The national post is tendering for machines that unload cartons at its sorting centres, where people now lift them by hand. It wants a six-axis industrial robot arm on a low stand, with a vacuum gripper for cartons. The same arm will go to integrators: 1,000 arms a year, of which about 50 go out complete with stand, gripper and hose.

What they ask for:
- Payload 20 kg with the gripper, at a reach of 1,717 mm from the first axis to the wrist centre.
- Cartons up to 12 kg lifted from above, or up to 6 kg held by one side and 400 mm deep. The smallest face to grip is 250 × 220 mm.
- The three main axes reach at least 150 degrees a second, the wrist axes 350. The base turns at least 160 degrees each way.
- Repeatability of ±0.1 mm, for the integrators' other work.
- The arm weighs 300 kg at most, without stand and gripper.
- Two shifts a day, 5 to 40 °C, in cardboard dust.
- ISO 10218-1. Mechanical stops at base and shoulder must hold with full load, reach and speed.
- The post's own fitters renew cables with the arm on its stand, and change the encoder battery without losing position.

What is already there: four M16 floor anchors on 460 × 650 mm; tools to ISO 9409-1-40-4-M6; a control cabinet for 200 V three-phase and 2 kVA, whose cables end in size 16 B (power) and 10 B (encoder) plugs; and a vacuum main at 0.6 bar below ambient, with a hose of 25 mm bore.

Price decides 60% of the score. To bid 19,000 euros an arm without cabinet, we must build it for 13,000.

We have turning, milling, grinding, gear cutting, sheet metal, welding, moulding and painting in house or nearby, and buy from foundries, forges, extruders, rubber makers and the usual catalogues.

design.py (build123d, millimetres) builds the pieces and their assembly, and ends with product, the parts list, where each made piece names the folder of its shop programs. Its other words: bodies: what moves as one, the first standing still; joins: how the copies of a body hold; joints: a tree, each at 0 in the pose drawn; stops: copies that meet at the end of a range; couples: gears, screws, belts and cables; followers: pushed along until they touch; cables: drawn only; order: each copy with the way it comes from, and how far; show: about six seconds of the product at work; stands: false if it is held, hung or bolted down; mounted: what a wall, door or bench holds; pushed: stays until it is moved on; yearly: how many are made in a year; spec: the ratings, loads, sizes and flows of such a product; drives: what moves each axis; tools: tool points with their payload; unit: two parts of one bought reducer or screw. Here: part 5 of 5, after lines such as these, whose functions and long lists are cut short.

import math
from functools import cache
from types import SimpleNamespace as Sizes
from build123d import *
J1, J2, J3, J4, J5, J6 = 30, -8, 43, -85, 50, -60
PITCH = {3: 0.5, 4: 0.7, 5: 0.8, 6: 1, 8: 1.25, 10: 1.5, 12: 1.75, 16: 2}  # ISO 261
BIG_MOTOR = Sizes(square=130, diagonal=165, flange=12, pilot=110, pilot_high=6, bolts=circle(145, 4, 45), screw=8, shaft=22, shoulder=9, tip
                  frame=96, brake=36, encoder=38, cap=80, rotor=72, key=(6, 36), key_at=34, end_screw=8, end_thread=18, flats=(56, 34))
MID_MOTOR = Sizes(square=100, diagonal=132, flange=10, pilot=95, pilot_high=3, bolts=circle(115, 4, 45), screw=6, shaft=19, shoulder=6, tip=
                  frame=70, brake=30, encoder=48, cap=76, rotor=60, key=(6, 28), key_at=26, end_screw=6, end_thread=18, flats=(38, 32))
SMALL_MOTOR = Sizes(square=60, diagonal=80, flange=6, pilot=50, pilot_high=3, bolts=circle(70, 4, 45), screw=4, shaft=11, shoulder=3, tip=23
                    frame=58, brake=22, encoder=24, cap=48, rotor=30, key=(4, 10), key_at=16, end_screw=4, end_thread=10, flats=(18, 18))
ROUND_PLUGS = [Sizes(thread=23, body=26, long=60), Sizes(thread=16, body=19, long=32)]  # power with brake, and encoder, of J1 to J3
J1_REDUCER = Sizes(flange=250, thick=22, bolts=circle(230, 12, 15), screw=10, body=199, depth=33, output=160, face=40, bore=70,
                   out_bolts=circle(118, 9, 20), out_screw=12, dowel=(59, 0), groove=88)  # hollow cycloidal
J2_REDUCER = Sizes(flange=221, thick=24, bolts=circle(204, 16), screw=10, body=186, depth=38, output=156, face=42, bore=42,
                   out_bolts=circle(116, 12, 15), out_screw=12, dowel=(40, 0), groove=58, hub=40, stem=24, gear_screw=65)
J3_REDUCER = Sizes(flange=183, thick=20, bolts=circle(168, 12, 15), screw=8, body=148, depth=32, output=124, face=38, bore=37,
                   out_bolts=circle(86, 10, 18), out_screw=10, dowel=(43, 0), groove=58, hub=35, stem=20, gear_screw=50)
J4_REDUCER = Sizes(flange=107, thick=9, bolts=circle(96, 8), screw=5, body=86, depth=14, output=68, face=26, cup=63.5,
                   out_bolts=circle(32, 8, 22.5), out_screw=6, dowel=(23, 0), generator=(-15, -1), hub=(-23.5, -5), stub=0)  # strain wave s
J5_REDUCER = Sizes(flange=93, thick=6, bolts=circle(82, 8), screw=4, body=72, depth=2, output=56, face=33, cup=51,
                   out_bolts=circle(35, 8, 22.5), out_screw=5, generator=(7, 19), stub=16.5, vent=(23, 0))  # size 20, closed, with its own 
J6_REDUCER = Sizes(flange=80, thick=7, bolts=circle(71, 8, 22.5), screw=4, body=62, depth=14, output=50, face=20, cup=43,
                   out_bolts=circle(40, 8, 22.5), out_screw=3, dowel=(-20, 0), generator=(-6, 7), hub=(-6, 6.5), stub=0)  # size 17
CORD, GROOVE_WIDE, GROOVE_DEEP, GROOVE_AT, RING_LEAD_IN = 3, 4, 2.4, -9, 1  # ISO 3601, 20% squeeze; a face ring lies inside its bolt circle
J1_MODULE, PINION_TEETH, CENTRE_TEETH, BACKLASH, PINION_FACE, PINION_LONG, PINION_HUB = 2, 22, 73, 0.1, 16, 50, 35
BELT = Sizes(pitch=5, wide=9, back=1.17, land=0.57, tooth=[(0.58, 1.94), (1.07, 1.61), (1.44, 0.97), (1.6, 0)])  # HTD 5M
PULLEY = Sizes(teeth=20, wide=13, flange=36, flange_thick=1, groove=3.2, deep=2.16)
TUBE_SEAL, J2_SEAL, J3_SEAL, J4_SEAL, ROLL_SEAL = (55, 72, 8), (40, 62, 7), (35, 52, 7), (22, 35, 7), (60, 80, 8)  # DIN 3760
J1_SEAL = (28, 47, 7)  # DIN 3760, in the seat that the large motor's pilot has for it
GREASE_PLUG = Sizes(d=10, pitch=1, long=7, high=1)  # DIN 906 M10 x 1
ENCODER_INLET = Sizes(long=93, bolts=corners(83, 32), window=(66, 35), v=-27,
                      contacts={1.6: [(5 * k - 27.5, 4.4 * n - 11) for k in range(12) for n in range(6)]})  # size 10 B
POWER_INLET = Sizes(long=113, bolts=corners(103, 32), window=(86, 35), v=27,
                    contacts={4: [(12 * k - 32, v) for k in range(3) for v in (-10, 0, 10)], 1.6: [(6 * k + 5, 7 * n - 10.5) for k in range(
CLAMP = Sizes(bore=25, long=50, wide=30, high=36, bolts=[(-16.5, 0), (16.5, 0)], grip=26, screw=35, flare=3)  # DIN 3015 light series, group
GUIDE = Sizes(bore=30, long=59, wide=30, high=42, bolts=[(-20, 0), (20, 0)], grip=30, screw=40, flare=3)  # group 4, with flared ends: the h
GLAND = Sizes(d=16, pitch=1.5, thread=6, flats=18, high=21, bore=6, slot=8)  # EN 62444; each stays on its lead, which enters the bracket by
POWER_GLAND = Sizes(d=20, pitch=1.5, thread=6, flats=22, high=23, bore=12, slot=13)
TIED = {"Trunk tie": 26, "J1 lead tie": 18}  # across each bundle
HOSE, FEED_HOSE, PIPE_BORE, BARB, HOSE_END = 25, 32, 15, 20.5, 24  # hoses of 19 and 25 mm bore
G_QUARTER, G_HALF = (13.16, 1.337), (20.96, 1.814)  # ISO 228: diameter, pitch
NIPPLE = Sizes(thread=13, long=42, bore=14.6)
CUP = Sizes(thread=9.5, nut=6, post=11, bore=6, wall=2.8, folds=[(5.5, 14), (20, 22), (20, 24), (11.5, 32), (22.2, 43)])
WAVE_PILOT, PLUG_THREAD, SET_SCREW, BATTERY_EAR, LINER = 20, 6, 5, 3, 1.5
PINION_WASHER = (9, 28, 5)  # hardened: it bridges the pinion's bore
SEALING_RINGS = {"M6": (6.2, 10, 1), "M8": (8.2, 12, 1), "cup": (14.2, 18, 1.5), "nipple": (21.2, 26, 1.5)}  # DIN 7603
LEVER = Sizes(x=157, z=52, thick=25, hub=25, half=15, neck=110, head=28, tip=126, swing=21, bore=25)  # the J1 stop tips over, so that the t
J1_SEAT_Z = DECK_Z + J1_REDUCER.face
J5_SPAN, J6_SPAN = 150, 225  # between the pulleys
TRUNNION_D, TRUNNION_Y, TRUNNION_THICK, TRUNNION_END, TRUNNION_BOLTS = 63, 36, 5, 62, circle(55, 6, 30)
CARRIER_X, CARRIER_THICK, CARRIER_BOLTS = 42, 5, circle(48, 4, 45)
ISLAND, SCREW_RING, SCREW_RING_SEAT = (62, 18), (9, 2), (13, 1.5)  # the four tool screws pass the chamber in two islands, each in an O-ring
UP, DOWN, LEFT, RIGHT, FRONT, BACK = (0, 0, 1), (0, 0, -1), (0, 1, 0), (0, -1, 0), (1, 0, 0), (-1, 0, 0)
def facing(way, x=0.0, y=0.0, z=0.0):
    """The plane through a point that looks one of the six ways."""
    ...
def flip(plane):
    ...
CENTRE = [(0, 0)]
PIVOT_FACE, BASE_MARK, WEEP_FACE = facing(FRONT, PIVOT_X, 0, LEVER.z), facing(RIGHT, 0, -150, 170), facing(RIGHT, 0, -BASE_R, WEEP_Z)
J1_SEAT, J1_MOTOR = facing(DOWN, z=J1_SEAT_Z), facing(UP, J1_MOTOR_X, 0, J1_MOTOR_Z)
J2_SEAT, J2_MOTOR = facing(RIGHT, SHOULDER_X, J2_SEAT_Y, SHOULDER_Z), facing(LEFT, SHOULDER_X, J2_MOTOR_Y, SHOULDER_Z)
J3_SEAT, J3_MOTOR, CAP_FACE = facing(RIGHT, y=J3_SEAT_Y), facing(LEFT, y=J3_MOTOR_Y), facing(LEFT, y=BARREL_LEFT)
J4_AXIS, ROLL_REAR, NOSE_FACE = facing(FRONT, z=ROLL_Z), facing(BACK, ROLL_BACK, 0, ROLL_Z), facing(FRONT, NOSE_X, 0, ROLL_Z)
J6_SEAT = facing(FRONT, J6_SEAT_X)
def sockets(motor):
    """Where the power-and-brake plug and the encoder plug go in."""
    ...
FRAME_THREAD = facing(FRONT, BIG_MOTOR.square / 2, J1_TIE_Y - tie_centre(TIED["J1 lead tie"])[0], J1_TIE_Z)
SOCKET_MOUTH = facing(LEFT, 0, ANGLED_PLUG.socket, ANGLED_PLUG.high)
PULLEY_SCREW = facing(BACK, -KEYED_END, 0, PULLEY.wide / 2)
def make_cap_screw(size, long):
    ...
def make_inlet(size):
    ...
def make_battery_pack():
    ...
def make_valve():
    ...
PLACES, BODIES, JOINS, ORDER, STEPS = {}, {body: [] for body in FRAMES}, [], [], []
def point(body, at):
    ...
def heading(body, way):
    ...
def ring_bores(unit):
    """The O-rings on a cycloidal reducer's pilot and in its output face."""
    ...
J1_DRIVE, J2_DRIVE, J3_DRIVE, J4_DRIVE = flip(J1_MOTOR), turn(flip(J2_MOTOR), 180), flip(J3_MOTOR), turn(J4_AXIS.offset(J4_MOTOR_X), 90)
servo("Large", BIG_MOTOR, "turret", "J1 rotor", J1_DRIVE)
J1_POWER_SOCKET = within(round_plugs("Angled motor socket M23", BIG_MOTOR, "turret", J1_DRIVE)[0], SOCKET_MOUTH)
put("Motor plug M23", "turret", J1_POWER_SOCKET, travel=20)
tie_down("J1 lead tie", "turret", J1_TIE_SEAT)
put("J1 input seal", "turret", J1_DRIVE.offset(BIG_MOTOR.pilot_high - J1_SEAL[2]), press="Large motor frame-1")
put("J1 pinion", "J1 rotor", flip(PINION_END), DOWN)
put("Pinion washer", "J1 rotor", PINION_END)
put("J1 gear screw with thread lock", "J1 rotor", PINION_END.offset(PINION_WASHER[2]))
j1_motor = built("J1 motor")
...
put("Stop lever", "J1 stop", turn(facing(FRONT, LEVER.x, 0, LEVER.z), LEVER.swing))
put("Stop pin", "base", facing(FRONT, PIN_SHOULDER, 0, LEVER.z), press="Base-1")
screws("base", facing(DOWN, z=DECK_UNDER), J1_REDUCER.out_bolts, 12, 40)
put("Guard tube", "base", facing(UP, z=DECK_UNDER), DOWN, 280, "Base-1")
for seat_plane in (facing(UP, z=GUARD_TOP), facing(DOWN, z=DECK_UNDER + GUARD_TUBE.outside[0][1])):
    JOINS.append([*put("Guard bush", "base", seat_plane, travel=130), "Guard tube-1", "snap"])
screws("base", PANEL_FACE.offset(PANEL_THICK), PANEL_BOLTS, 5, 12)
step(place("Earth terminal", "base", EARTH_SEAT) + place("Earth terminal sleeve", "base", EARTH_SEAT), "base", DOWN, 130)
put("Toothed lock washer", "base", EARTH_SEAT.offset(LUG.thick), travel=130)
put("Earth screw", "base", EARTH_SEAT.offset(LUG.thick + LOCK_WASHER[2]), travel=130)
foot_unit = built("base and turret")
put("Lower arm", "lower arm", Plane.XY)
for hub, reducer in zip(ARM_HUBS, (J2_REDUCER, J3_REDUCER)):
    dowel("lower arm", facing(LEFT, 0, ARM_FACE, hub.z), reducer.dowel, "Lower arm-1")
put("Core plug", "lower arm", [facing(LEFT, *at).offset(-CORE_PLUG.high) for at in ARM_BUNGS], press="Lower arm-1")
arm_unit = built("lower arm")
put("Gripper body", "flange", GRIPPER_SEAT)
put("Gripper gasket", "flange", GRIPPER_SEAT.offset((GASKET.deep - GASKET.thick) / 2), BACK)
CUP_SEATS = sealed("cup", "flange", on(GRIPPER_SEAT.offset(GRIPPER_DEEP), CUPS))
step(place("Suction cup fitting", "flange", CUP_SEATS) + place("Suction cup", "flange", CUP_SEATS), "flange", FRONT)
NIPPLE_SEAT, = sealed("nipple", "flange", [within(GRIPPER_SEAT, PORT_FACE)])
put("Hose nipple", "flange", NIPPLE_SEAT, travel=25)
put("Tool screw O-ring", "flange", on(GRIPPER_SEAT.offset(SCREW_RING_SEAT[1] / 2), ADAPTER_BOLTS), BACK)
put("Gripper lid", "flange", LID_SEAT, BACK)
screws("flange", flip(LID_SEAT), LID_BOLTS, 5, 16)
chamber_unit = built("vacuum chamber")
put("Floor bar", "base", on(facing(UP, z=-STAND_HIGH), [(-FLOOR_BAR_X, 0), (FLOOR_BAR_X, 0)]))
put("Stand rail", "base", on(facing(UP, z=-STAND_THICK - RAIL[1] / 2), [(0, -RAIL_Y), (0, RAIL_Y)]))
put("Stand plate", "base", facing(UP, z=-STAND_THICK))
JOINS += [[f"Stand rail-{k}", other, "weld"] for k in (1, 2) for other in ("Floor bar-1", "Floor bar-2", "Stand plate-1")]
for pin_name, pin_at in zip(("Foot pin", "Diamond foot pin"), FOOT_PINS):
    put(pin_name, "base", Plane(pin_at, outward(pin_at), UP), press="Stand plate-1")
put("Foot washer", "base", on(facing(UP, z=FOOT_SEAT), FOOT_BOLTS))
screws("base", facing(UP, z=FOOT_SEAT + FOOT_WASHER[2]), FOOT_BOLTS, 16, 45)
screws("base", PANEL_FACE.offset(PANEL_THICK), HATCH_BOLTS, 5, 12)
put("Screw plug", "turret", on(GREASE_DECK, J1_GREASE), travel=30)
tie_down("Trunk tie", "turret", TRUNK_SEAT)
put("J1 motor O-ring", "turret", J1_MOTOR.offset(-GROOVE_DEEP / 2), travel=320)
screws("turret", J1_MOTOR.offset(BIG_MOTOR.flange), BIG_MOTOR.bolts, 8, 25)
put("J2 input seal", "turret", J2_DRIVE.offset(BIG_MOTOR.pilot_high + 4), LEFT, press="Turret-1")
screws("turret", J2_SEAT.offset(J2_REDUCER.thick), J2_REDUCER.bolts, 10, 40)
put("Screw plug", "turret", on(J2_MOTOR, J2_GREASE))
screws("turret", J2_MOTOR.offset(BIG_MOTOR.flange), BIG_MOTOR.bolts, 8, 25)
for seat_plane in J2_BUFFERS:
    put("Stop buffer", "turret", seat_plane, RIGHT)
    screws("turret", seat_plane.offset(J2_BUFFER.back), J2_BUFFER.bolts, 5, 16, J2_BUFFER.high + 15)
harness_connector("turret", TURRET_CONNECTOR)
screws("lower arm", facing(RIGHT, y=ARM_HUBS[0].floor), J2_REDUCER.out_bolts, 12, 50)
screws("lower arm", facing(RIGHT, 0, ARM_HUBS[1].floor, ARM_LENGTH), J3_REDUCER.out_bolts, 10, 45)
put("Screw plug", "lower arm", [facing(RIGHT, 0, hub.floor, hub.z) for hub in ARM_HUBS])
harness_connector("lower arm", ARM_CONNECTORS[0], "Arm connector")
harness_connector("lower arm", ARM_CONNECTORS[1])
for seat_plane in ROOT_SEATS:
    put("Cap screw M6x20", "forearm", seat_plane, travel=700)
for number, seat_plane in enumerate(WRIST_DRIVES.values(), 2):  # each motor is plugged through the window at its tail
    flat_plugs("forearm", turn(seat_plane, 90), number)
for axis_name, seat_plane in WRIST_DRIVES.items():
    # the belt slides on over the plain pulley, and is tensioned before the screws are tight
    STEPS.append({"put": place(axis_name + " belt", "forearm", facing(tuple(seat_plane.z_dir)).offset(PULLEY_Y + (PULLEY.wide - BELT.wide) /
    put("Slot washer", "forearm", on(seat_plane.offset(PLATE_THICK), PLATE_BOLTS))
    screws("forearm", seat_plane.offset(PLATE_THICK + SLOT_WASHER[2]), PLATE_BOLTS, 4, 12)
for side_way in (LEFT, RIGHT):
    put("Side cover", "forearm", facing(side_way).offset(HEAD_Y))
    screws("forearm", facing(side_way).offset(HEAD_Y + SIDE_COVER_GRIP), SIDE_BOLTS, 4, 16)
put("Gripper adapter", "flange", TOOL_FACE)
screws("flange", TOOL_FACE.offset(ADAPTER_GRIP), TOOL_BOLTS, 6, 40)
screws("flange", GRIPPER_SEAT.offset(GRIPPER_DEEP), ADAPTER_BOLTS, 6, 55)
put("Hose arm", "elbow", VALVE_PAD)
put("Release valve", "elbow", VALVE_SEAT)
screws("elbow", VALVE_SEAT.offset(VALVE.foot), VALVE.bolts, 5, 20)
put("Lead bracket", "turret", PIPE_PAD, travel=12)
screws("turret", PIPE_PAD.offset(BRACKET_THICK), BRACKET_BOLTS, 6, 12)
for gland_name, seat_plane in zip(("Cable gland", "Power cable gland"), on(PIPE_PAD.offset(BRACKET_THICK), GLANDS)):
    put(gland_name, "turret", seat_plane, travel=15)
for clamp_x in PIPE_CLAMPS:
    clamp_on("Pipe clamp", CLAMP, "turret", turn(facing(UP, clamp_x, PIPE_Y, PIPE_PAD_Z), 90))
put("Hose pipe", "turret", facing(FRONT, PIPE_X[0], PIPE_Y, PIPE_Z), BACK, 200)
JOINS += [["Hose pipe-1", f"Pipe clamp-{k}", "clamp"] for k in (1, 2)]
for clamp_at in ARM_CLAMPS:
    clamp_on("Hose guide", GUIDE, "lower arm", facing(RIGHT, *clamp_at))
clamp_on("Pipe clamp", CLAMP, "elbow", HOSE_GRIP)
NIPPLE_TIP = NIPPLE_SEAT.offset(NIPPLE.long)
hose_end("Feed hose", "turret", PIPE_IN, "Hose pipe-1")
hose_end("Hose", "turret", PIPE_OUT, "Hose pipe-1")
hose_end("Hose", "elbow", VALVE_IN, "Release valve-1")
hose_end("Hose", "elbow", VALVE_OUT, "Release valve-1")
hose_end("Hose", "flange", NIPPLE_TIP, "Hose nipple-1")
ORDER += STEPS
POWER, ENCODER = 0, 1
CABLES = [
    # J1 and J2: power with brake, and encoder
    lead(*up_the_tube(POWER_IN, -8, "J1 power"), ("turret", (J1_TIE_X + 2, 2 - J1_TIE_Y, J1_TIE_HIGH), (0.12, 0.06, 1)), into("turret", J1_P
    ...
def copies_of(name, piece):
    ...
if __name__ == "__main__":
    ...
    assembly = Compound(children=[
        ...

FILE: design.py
        *copies_of("Encoder connector", make_inlet(ENCODER_INLET)),  # Encoder connector
        *copies_of("Power connector", make_inlet(POWER_INLET)),  # Power connector
        *copies_of("Encoder battery", make_battery_pack()),  # Encoder battery
        *copies_of("Release valve", make_valve()),  # Release valve
        *copies_of("Cap screw M3x6", make_cap_screw(3, 6)),  # Cap screw M3x6
        *copies_of("Cap screw M3x10", make_cap_screw(3, 10)),  # Cap screw M3x10
        *copies_of("Cap screw M3x16", make_cap_screw(3, 16)),  # Cap screw M3x16
        *copies_of("Cap screw M4x8", make_cap_screw(4, 8)),  # Cap screw M4x8
        *copies_of("Cap screw M4x10", make_cap_screw(4, 10)),  # Cap screw M4x10
        *copies_of("Cap screw M4x12", make_cap_screw(4, 12)),  # Cap screw M4x12
        *copies_of("Cap screw M4x16", make_cap_screw(4, 16)),  # Cap screw M4x16
        *copies_of("Cap screw M5x10", make_cap_screw(5, 10)),  # Cap screw M5x10
        *copies_of("Cap screw M5x12", make_cap_screw(5, 12)),  # Cap screw M5x12
        *copies_of("Cap screw M5x16", make_cap_screw(5, 16)),  # Cap screw M5x16
        *copies_of("Cap screw M5x20", make_cap_screw(5, 20)),  # Cap screw M5x20
        *copies_of("Cap screw M5x40", make_cap_screw(5, 40)),  # Cap screw M5x40
        *copies_of("Cap screw M6x12", make_cap_screw(6, 12)),  # Cap screw M6x12
        *copies_of("Cap screw M6x20", make_cap_screw(6, 20)),  # Cap screw M6x20
        *copies_of("Cap screw M6x35", make_cap_screw(6, 35)),  # Cap screw M6x35
        *copies_of("Cap screw M6x40", make_cap_screw(6, 40)),  # Cap screw M6x40
        *copies_of("Cap screw M6x55", make_cap_screw(6, 55)),  # Cap screw M6x55
        *copies_of("Cap screw M8x25", make_cap_screw(8, 25)),  # Cap screw M8x25
        *copies_of("Cap screw M8x35", make_cap_screw(8, 35)),  # Cap screw M8x35
        *copies_of("Cap screw M10x40", make_cap_screw(10, 40)),  # Cap screw M10x40
        *copies_of("Cap screw M10x45", make_cap_screw(10, 45)),  # Cap screw M10x45
        *copies_of("Cap screw M12x40", make_cap_screw(12, 40)),  # Cap screw M12x40
        *copies_of("Cap screw M12x50", make_cap_screw(12, 50)),  # Cap screw M12x50
        *copies_of("Cap screw M16x45", make_cap_screw(16, 45)),  # Cap screw M16x45
    ])

# ======== Parts list
BLUE, STEEL, BLACK = "#1450b4 paint", "bright steel", "black paint"


def made(material, finish, *names):
    return {name: {"folder": name.lower().replace(" ", "_"), "material": material, "finish": finish} for name in names}


def bought(name, material, finish, grams, threads=(), **more):
    return {"bought": name, "material": material, "finish": finish, "grams": round(grams, 1), **({"threads": list(threads)} if threads else {}), **more}


def threads(plane, points, d, deep, pitch=None, male=False):
    return [{"male": male, "d": d, "pitch": pitch or PITCH[d], "from": list(plane.from_local_coords((u, v, 0))), "to": list(plane.from_local_coords((u, v, -deep)))} for u, v in points]


def servo_parts(kind, motor, name, grams):
    power, signal = [() if motor is SMALL_MOTOR else threads(socket, CENTRE, plug.thread, PLUG_THREAD + 1, 1) for socket, plug in zip(sockets(motor), ROUND_PLUGS)]
    end, side = threads(facing(UP, z=motor.tip), CENTRE, motor.end_screw, motor.end_thread), threads(FRAME_THREAD, CENTRE, 5, 9) if motor is BIG_MOTOR else ()
    return {f"{kind} motor frame": bought(name, "aluminium", BLACK, 0.16 * grams, side), f"{kind} motor stator": bought(name, "electrical steel and copper", "copper", 0.28 * grams),
            f"{kind} motor rotor": bought(name, "steel", STEEL, 0.3 * grams, end), f"{kind} motor brake": bought(name, "steel", BLACK, 0.21 * grams, power),
            f"{kind} motor encoder": bought(name, "aluminium", BLACK, 0.05 * grams, signal)}


def output_threads(unit):
    return threads(facing(UP, z=unit.face), unit.out_bolts, unit.out_screw, 2 * unit.out_screw + 1)


def cycloidal_parts(axis, unit, name, grams, gear, gear_grams):
    return {f"{axis} reducer case": bought(name, "alloy steel", BLUE, 0.4 * grams), f"{axis} reducer carrier": bought(name, "alloy steel", "grey steel", 0.52 * grams, output_threads(unit)),
            f"{axis} main bearing": bought(name, "bearing steel", STEEL, 0.04 * grams), f"{axis} {gear}": bought(name, "case-hardened steel", STEEL, gear_grams),
            f"{axis} output seal": bought(name, "rubber", "black rubber", unit.output / 4),
            **{f"{axis} {where} O-ring": {"bought": f"ORING {bore}x{CORD}"} for where, bore in zip(("pilot", "face"), ring_bores(unit))}}


def wave_parts(axis, unit, name, grams, finish="grey steel"):
    vent = threads(facing(DOWN, z=-unit.depth), [unit.vent], GREASE_PLUG.d, GREASE_PLUG.long + 1, GREASE_PLUG.pitch) if unit.stub else ()
    return {f"{axis} reducer case": bought(name, "alloy steel", finish, 0.55 * grams, vent), f"{axis} flexspline output": bought(name, "alloy steel", STEEL, 0.3 * grams, output_threads(unit)),
            f"{axis} wave generator": bought(name, "bearing steel", STEEL, 0.15 * grams)}


def bearing_parts(kind, name, grams):
    return {f"{kind} bearing {which} ring": bought(name, "bearing steel", STEEL, share * grams) for which, share in (("outer", 0.65), ("inner", 0.35))}


def hinge(name, parent, child, frame, plane, limits=None, now=0):
    joint = {"name": name, "type": "hinge", "on": parent, "moves": child, "at": point(frame, plane.origin), "axis": heading(frame, plane.z_dir)}
    return {**joint, "range": [limit - now for limit in limits]} if limits else joint


J5_NAME = "strain wave reducer, high-torque unit 20, 80 to 1, 44 N m, closed, with crossed roller bearing and a sealed input shaft in two bearings"
HARNESS_PINS = "keyed, 60 pins, 250 V, 4 x 23 A and 56 x 7.5 A"
LUG_NAME = "crimp ring terminal M5, yellow, 4-6 mm2"
CUP_NAME = "carton suction cup 50 mm with one fold, silicone, G1/4 male, 66 N"
product = {
    "name": "Six-axis industrial robot arm, 20 kg, with vacuum gripper",
    "yearly": 1000,
    "pieces": {
        **made("cast iron", BLUE, "Base"),
        **made("ductile iron", BLUE, "Turret", "Lower arm"),
        **made("aluminium A356", BLUE, "Elbow housing", "J3 motor cover", "Elbow rear cover", "Forearm", "Side cover", "Wrist body"),  # the foundry heat treats the three links to T6 before they are milled
        **made("aluminium 6061-T6", BLUE, "J4 drive mount"),
        **made("aluminium 6061-T6", "aluminium", "Bearing carrier", "Gripper adapter", "Gripper body", "Gripper lid", "Hose pipe", "Lead bracket", "Lead drum"),
        **made("steel C45", BLUE, "Roll shaft", "Nose ring"),
        **made("steel C45", "blackened steel", "Trunnion", "Bevel shaft", "Guard tube", "Trunnion sleeve"),
        **made("alloy steel 42CrMo4", "blackened steel", "Stop pin"),
        **made("wear steel 450 HB", BLUE, "Stop lever"),
        **made("steel C45", "nickel", "Tool flange"),
        **made("case-hardening steel 16MnCr5", STEEL, "J1 pinion"),
        **made("mild steel S235", BLUE, "Connector plate", "Clamp tongue", "Battery hatch", "Harness cover"),
        **made("mild steel S235", BLACK, "Hose arm"),
        **made("mild steel S235", "zinc steel", "Motor plate"),
        **made("mild steel S235", "#26282a paint", "Stand plate", "Stand rail", "Floor bar"),
        **made("rubber NBR", "black rubber", "Gripper gasket"),
        **made("FR4", "green plastic", "Battery board"),
        **servo_parts("Large", BIG_MOTOR, "AC servo motor 200 V 1.3 kW 8.3 N m, top speed 5000 rpm, with 24 V brake 19.6 N m and absolute encoder", 8600),
        **servo_parts("Elbow", MID_MOTOR, "AC servo motor 200 V 0.85 kW 4.1 N m, top speed 5000 rpm, with 24 V brake 7.8 N m and absolute encoder", 4600),
        **servo_parts("Small", SMALL_MOTOR, "AC servo motor 200 V 0.25 kW 0.8 N m, top speed 6000 rpm, with 24 V brake 1.3 N m and absolute encoder", 1400),
        **cycloidal_parts("J1", J1_REDUCER, "hollow cycloidal reducer, frame 100 C, 36.75 to 1, 980 N m, with main bearings, output seal and centre gear", 18200, "centre gear", 1300),
        **cycloidal_parts("J2", J2_REDUCER, "cycloidal reducer, frame 125 N, 161 to 1, 1225 N m, with main bearings, output seal and input gear", 13900, "input gear", 520),
        **cycloidal_parts("J3", J3_REDUCER, "cycloidal reducer, frame 60 N, 141 to 1, 600 N m, with main bearings, output seal and input gear", 8900, "input gear", 320),
        **wave_parts("J4", J4_REDUCER, "strain wave reducer, unit 25, 80 to 1, 63 N m, with crossed roller bearing", 1500),
        **wave_parts("J5", J5_REDUCER, J5_NAME, 980),
        "J5 input bearing": bought(J5_NAME, "bearing steel", STEEL, 7),
        "J5 nose bearing": bought(J5_NAME, "bearing steel", STEEL, 4),
        "J5 input seal": bought(J5_NAME, "rubber", "black rubber", 3),
        **wave_parts("J6", J6_REDUCER, "strain wave reducer, high-torque unit 17, 50 to 1, 21 N m, with crossed roller bearing", 680, BLUE),
        **bearing_parts("Roll", "thin section ball bearing 61812-2RS C3, 60 x 78 x 10, sealed, 11.4 kN", 105),
        **bearing_parts("Centre gear", "thin section ball bearing 61814, 70 x 90 x 10, 12.1 kN", 135),
        **bearing_parts("Trunnion", "ball bearing 16008-2RS C3, 40 x 68 x 9, 13.8 kN", 130),
        "Shaft bearing outer ring": {"bought": "BEARING 6901"},  # clearance C3, and the sealed kind, 2RS, which keeps the gear grease from the belt
        "Shaft bearing inner ring": {"bought": "BEARING 6901"},
        **{f"{axis} belt": bought(f"timing belt HTD 5M, 9 wide, endless, {2 * span + PULLEY.teeth * BELT.pitch} long", "rubber", "black rubber", span / 13, flexible=True)
           for axis, span in (("J5", J5_SPAN), ("J6", J6_SPAN))},
        **{name: bought(f"timing pulley HTD 5M, 20 teeth, 9 mm belt, bore 11, keyway, {kind}", "aluminium 6061", "aluminium", grams, threads(PULLEY_SCREW.offset(8), CENTRE, 4, 8))
           for name, kind, grams in (("Pulley", "two flanges", 21), ("Plain pulley", "no flanges", 19))},
        "Mitre gear": bought("mitre bevel gear, module 1.25, 20 teeth, bore 8 with pin hole 2.5, hardened and ground", "case-hardened steel", STEEL, 24),
        "Spring pin": bought("slotted spring pin ISO 8752 2.5 x 16, heavy duty, 4.38 kN", "spring steel", "oiled spring steel", 0.4, flexible=True),
        **{name: bought("rotary shaft seal {} x {} x {}, type A, {}".format(*size, rubber), "rubber", "black rubber", size[1] / 2.5)  # the input seals rub at 6 to 10 m/s
           for name, size, rubber in (("Guard tube seal", TUBE_SEAL, "nbr"), ("J1 input seal", J1_SEAL, "fkm"), ("J2 input seal", J2_SEAL, "fkm"), ("J3 input seal", J3_SEAL, "fkm"),
                                      ("J4 input seal", J4_SEAL, "fkm"), ("Roll seal", ROLL_SEAL, "nbr"))},
        **{name: {"bought": "ISO4762 " + name.split()[-1]} for name in PLACES if name.startswith("Cap screw")},  # class 12.9
        **{name: bought("parallel key DIN 6885 A " + name[4:], "steel C45", STEEL, math.prod(map(int, name[4:].split("x"))) / 135) for name in PLACES if name.startswith("Key")},
        "Set screw with thread lock": {"bought": f"ISO4026 M4x{SET_SCREW}"},
        "Diamond pin": bought("diamond locating pin 6 x 12, press-in shank, hardened and ground", "bearing steel", STEEL, 2.4),
        "J1 gear screw with thread lock": {"bought": "ISO4762 M8x20"},
        "J2 gear screw with thread lock": {"bought": f"ISO4762 M{BIG_MOTOR.end_screw}x{J2_REDUCER.gear_screw}"},
        "J3 gear screw with thread lock": {"bought": f"ISO4762 M{MID_MOTOR.end_screw}x{J3_REDUCER.gear_screw}"},
        "Generator screw with thread lock": {"bought": "ISO4762 M4x10"},
        "Earth screw": {"bought": "ISO4762 M5x10"},
        "Toothed lock washer": bought("toothed lock washer DIN 6798 A M5", "spring steel", "zinc steel", 0.3),
        "J1 motor O-ring": {"bought": f"ORING {BIG_MOTOR.pilot}x{CORD}"},
        **{f"Sealing ring for {size}": bought(f"flat sealing ring DIN 7603 {bore:.0f} x {outside} x {thick}, copper", "copper, annealed", "copper", (outside ** 2 - bore ** 2) * thick / 142)
           for size, (bore, outside, thick) in SEALING_RINGS.items()},
        "Board spacer": bought("aluminium round spacer M3 x 5, plain, outside 6", "aluminium", "aluminium", 0.3),
        "Slot washer": {"bought": "ISO7089 M4"},

        "Wrist washer": {"bought": "ISO7089 M5"},  # 300 HV
        "Tool screw O-ring": {"bought": "ORING {}x{}".format(*SCREW_RING)},
        "Foot pin": bought("locating pin 12 x 30, tapered head, press-in shank, hardened and ground", "bearing steel", STEEL, 25),
        "Diamond foot pin": bought("diamond locating pin 12 x 30, tapered head, press-in shank, hardened and ground", "bearing steel", STEEL, 23),
        "Core plug": bought("cup core plug DIN 443, 30 mm", "steel", "blackened steel", 12),
        "Foot washer": {"bought": "ISO7089 M16"},
        "Pinion washer": bought("shaft end washer {} x {} x {}, hardened to 45 HRC".format(*PINION_WASHER), "steel C45", "blackened steel", 21.7),
        "Shaft circlip": bought("shaft circlip DIN 471 12 x 1, groove 11.5 x 1.1", "spring steel", "blackened steel", 0.5, flexible=True),
        "Trunnion circlip": bought("shaft circlip DIN 471 40 x 1.75, groove 37.5 x 1.85", "spring steel", "blackened steel", 6, flexible=True),
        "Screw plug": bought("taper screw plug DIN 906 M10x1, steel, hexagon socket 5", "steel", "blackened steel", 4, threads(Plane.XY, CENTRE, GREASE_PLUG.d, GREASE_PLUG.long, GREASE_PLUG.pitch, True)),
        "Stop buffer": bought("stop buffer 80 x 22 x 55, polyurethane 70 Shore D on a steel back", "polyurethane on steel", "black plastic", 165),
        "J1 stop buffer": bought("stop buffer 60 x 36 x 60, polyurethane 70 Shore D between two steel plates", "polyurethane on steel", "black plastic", 315),
        **{name: bought(f"keyed circular plug M{plug.thread}, {kind}", "brass", "nickel", grams, threads(Plane.XY, CENTRE, plug.thread, PLUG_THREAD, 1, True))
           for name, plug, kind, grams in (("Motor plug M23", ROUND_PLUGS[POWER], "straight, 4 power pins 630 V 30 A and 4 signal pins", 110),
                                           ("Angled motor plug M23", ROUND_PLUGS[POWER], "angled, 4 power pins 630 V 30 A and 4 signal pins", 130),
                                           ("Motor plug M16", ROUND_PLUGS[ENCODER], "shielded, 6 pins, 60 V 3 A", 37))},
        "Angled motor socket M23": bought("keyed circular socket M23, angled, swivelling, 4 power pins 630 V 30 A and 4 signal pins", "brass", "nickel", 70,
                                          threads(Plane.XY, CENTRE, ROUND_PLUGS[POWER].thread, PLUG_THREAD, 1, True) + threads(SOCKET_MOUTH, CENTRE, ROUND_PLUGS[POWER].thread, PLUG_THREAD + 1, 1)),
        "Wrist power plug": bought("keyed latching plug, 6 pins at 4.2 mm, 600 V 9 A", "PA6", "white plastic", 4),
        "Wrist encoder plug": bought("keyed latching plug, 6 pins at 3 mm, shielded, 50 V 2 A", "PA6", "black plastic", 2),
        "Power connector": bought("rectangular bulkhead connector, size 16 B, keyed, 250 V, 9 x 40 A and 24 x 10 A with earth", "aluminium", BLACK, 260),
        "Encoder connector": bought("rectangular bulkhead connector, size 10 B, keyed, shielded, 50 V 5 A", "aluminium", BLACK, 170),
        **{name + half: bought(f"angled bulkhead connector for conduit, with a separable inner plug{gland}, {HARNESS_PINS}", "aluminium", BLACK, grams)
           for name, gland in (("Harness connector", ""), ("Arm connector", " and side cable gland"), ("Elbow connector", " and side cable gland")) for half, grams in (("", 130), (" plug", 40))},
        **{name: bought(f"brass cable gland M{size.d} x 1.5, cable {span} mm, IP68", "brass", "nickel", grams, threads(Plane.XY, CENTRE, size.d, size.thread, size.pitch, True))
           for name, size, span, grams in (("Cable gland", GLAND, "5 to 9", 25.6), ("Power cable gland", POWER_GLAND, "7 to 13", 38))},
        **{name: bought("cable tie 4.8 x 200 with screw eye M5", "PA6", "black plastic", 1.3) for name in TIED},
        **{name: bought("cable tie 4.8 x 120", "PA6", "black plastic", 0.6, flexible=True) for name in ("Wrist lead tie", "Drum lead tie")},
        "Guard bush": bought("snap-in cable protection bush 44 x 49, with a rounded mouth", "PA6", "black plastic", 12),
        "Slot liner": bought("edge protection channel for a 6 mm wall, 115 long, nbr", "rubber", "black rubber", 4, flexible=True),
        "Encoder grommet": bought("rubber grommet, bore 75, for an 84 mm hole in a 4 mm wall, nbr", "rubber", "black rubber", 17, flexible=True),
        "Earth terminal": bought(LUG_NAME, "copper, tinned", "tin", 1.4),
        "Earth terminal sleeve": bought(LUG_NAME, "pvc", "yellow plastic", 0.2),
        "Encoder battery": bought("lithium thionyl chloride primary backup pack 3.6 V, with fuse, in a flanged case", "ABS", "dark grey plastic", 85),
        **{name: bought(f"pipe clamp DIN 3015, light series, {size.bore} mm", "PP", "black plastic", size.long * size.high / 65) for name, size in (("Pipe clamp", CLAMP), ("Hose guide", GUIDE), ("Harness clamp", GUIDE))},
        **{f"{kind} end": bought(f"vacuum hose {bore} x {outside}, nbr", "rubber", "black rubber", outside / 4, flexible=True) for kind, bore, outside in (("Hose", 19, HOSE), ("Feed hose", 25, FEED_HOSE))},
        **{f"{kind} clip": bought(f"worm drive hose clip DIN 3017, {span} x 9", "stainless steel 430", STEEL, 18) for kind, span in (("Hose", "20-32"), ("Feed hose", "25-40"))},
        "Release valve": bought("solenoid vacuum release valve 24 V 5 W, with vacuum switch", "aluminium", "aluminium", 520),
        "Hose nipple": bought("hose barb fitting G1/2, hose 19 mm, straight, brass", "brass", "nickel", 80.5, threads(Plane.XY, CENTRE, G_HALF[0], NIPPLE.thread, G_HALF[1], True)),
        "Suction cup fitting": bought(CUP_NAME, "brass", "nickel", 23.3, threads(Plane.XY, CENTRE, G_QUARTER[0], CUP.thread, G_QUARTER[1], True)),
        "Suction cup": bought(CUP_NAME, "silicone rubber", "translucent white", 11.7, flexible=True),
    },
    "bodies": BODIES,
    "joins": JOINS,  # covers, nose ring, trunnion and the strain wave units' faces are also bedded in liquid sealant
    # Each range is the bare arm's own. The controller narrows J2 and J3 together where the forearm would meet turret or floor. With the gripper on,
    # J5 goes 115 degrees each way, and the hose's free loop, 1,250 long, serves all of J4; at the ends of that it leaves J6 140 each way
    "joints": [
        hinge("J1", "base", "turret", "turret", facing(UP, z=J1_SEAT_Z), (-180, 180), J1),
        hinge("J2", "turret", "lower arm", "turret", flip(J2_SEAT), (-110, 155), J2),
        hinge("J3", "lower arm", "elbow", "elbow", flip(J3_SEAT), (-255, 165), J3),
        hinge("J4", "elbow", "forearm", "elbow", J4_AXIS.offset(ROLL_BEARING_X), (-200, 200), J4),
        hinge("J5", "forearm", "wrist", "forearm", facing(LEFT), (-140, 140), J5),
        hinge("J6", "wrist", "flange", "wrist", J6_SEAT.offset(J6_REDUCER.thick), (-360, 360), J6),
        hinge("J1 centre gear", "turret", "J1 centre gear", "turret", flip(J1_SEAT)),
        hinge("J1 rotor", "turret", "J1 rotor", "turret", J1_MOTOR),
        hinge("J2 rotor", "turret", "J2 rotor", "turret", J2_MOTOR),
        hinge("J3 rotor", "elbow", "J3 rotor", "elbow", J3_MOTOR),
        hinge("J4 rotor", "elbow", "J4 rotor", "elbow", J4_DRIVE),
        hinge("J5 input", "forearm", "J5 input", "forearm", flip(J5_SEAT)),
        hinge("J5 rotor", "forearm", "J5 rotor", "forearm", WRIST_DRIVES["J5"]),
        hinge("J6 input", "wrist", "J6 input", "wrist", facing(FRONT, CARRIER_X)),
        hinge("J6 cross shaft", "wrist", "J6 cross shaft", "wrist", facing(RIGHT, y=-TRUNNION_Y)),
        hinge("J6 rotor", "forearm", "J6 rotor", "forearm", WRIST_DRIVES["J6"]),
        hinge("J1 stop", "base", "J1 stop", "base", PIVOT_FACE.offset(LEVER.thick / 2), (-LEVER.swing, LEVER.swing), LEVER.swing),
    ],
    # The turret's dog tips the stop lever over and presses it on a buffer at 181 degrees either way.
    "stops": [{"joint": "J1 stop", "at": at, "between": ["Stop lever-1", f"J1 stop buffer-{k}"]} for k, at in ((1, -2 * LEVER.swing), (2, 0))],
    "followers": [{"joint": "J1 stop", "between": ["Stop lever-1", "Turret-1"], "pushed": True}],
    "couples": [
        {"follows": "J1 centre gear", "drive": "J1", "ratio": -36.75, "between": ["J1 centre gear-1", "J1 reducer carrier-1"], "unit": True},
        {"follows": "J1 rotor", "drive": "J1 centre gear", "ratio": -CENTRE_TEETH / PINION_TEETH, "between": ["J1 pinion-1", "J1 centre gear-1"]},
        {"follows": "J2 rotor", "drive": "J2", "ratio": 161, "between": ["J2 input gear-1", "J2 reducer carrier-1"], "unit": True},
        {"follows": "J3 rotor", "drive": "J3", "ratio": -141, "between": ["J3 input gear-1", "J3 reducer carrier-1"], "unit": True},
        {"follows": "J4 rotor", "drive": "J4", "ratio": -80, "between": ["J4 wave generator-1", "J4 flexspline output-1"], "unit": True},
        {"follows": "J5 input", "drive": "J5", "ratio": -80, "between": ["J5 wave generator-1", "J5 flexspline output-1"], "unit": True},
        {"follows": "J5 rotor", "drive": "J5 input", "between": ["Pulley-1", "Plain pulley-1"], "belt": "J5 belt-1"},
        {"follows": "J6 input", "drive": "J6", "ratio": -50, "between": ["J6 wave generator-1", "J6 flexspline output-1"], "unit": True},
        {"follows": "J6 cross shaft", "drive": "J6 input", "ratio": -1, "between": ["Mitre gear-1", "Mitre gear-2"]},
        {"follows": "J6 rotor", "drive": "J6 cross shaft", "between": ["Pulley-2", "Plain pulley-2"], "belt": "J6 belt-1"},  # J5 adds its own turn to this belt
    ],
    # Torques are after the gearing's losses. Rated torque lasts up to the motors' rated speed (74, 56 and 84 degrees a second on J1 to J3);
    # the top speeds, 4,000 to 5,400 rpm at the motors, are for the middle of a move.
    "drives": [
        {"joint": "J1", "by": ["Large motor stator-1", "Large motor rotor-1"], "rated": 810, "peak": 2200, "speed": 197, "brake": True},
        {"joint": "J2", "by": ["Large motor stator-2", "Large motor rotor-2"], "rated": 1130, "peak": 3000, "speed": 175, "brake": True},
        {"joint": "J3", "by": ["Elbow motor stator-1", "Elbow motor rotor-1"], "rated": 490, "peak": 1350, "speed": 187, "brake": True},
        {"joint": "J4", "by": ["Small motor stator-1", "Small motor rotor-1"], "rated": 45, "peak": 130, "speed": 400, "brake": True},
        {"joint": "J5", "by": ["Small motor stator-2", "Small motor rotor-2"], "rated": 42, "peak": 74, "speed": 400, "brake": True},
        {"joint": "J6", "by": ["Small motor stator-3", "Small motor rotor-3"], "rated": 20, "peak": 34, "speed": 600, "brake": True, "with": "J5"},
    ],
    "tools": [{"on": "Tool flange-1", "at": point("flange", TOOL_FACE.origin), "payload_kg": 20}],
    # Rails, all from the cabinet (three-phase 200 V, 2 kVA), whose two-channel stop circuit drops the contactors and the brake supply:
    #   motor phases, 200 V, from amplifiers 1 to 6 by the power connector: J1 and J2 28 A peak on 2.5 mm2, J3 15 A on 1.5 mm2, J4 to J6 6 A on 0.5 mm2, each with earth
    #   brakes, 24 V, from the brake board's six outputs, a pair in each motor's power lead: J1 to J3 0.8 A, J4 to J6 0.3 A
    #   encoders, 5 V, 0.15 A each, with one serial pair each to the servo board, by the encoder connector
    #   encoder backup, 3.6 V, under 1 mA: battery, battery board, six lines spliced into the encoder leads behind the encoder connector
    #   user supply, 24 V, 0.5 A, from the I/O board, in the encoder trunk: one output for the release valve at the elbow's connector, one input for its vacuum switch at the lower arm's
    #   protective earth: the power connector's leading pin to the base; turret, elbow and forearm by their motors' earth cores, the lower arm by its connectors' shells
    # J1 and J2 have leads of their own; J3 to J6 share two trunks as far as the elbow's connector.
    # Pins bear the peaks: J1 to J3 have 40 A at the base and 30 A at the motor, J3 23 A in the harness; J4 to J6 have 7.5 A or more. The trunks take 52 pins, and 4 for screens.
    "cables": CABLES,  # the feed hose's far end lies loose on the floor, and J1 drags it round
    "order": ORDER,  # the harness is drawn in link by link, before each cover or connector closes its way
    "show": [
        {"move": {"J1": -45, "J2": 16, "J3": -18, "J5": -12}, "seconds": 1},
        {"move": {"J1": 10, "J2": -10, "J3": -34, "J5": 10}, "seconds": 1},
        {"move": {"J1": 140, "J2": 20, "J3": -30, "J4": -J4, "J5": 15, "J6": -J6}, "seconds": 1.5},
        {"move": {"J2": 58, "J3": -42, "J5": -11, "J6": 150}, "seconds": 1},
        {"move": {"J1": 0, "J2": 0, "J3": 0, "J4": 0, "J5": 0, "J6": 0}, "seconds": 1.8},
    ],
    "stands": False,
    "mounted": ["Floor bar-1", "Floor bar-2"],  # by four M16 floor anchors, which belong to the building and are left out
    "spec": {"grams": 268000 + 80000 + 4500, "volts": 200, "watts": 2000,  # the arm; stand and gripper are estimates
             # 0.6 bar below the room's pressure
             "flows": [{"of": "air", "bar": 0.6, "in": point("flange", CUP_SEATS[0].offset(CUP.nut).origin), "out": point("flange", NIPPLE_TIP.offset(-3).origin), "bore": CUP.bore - 1}]},
}
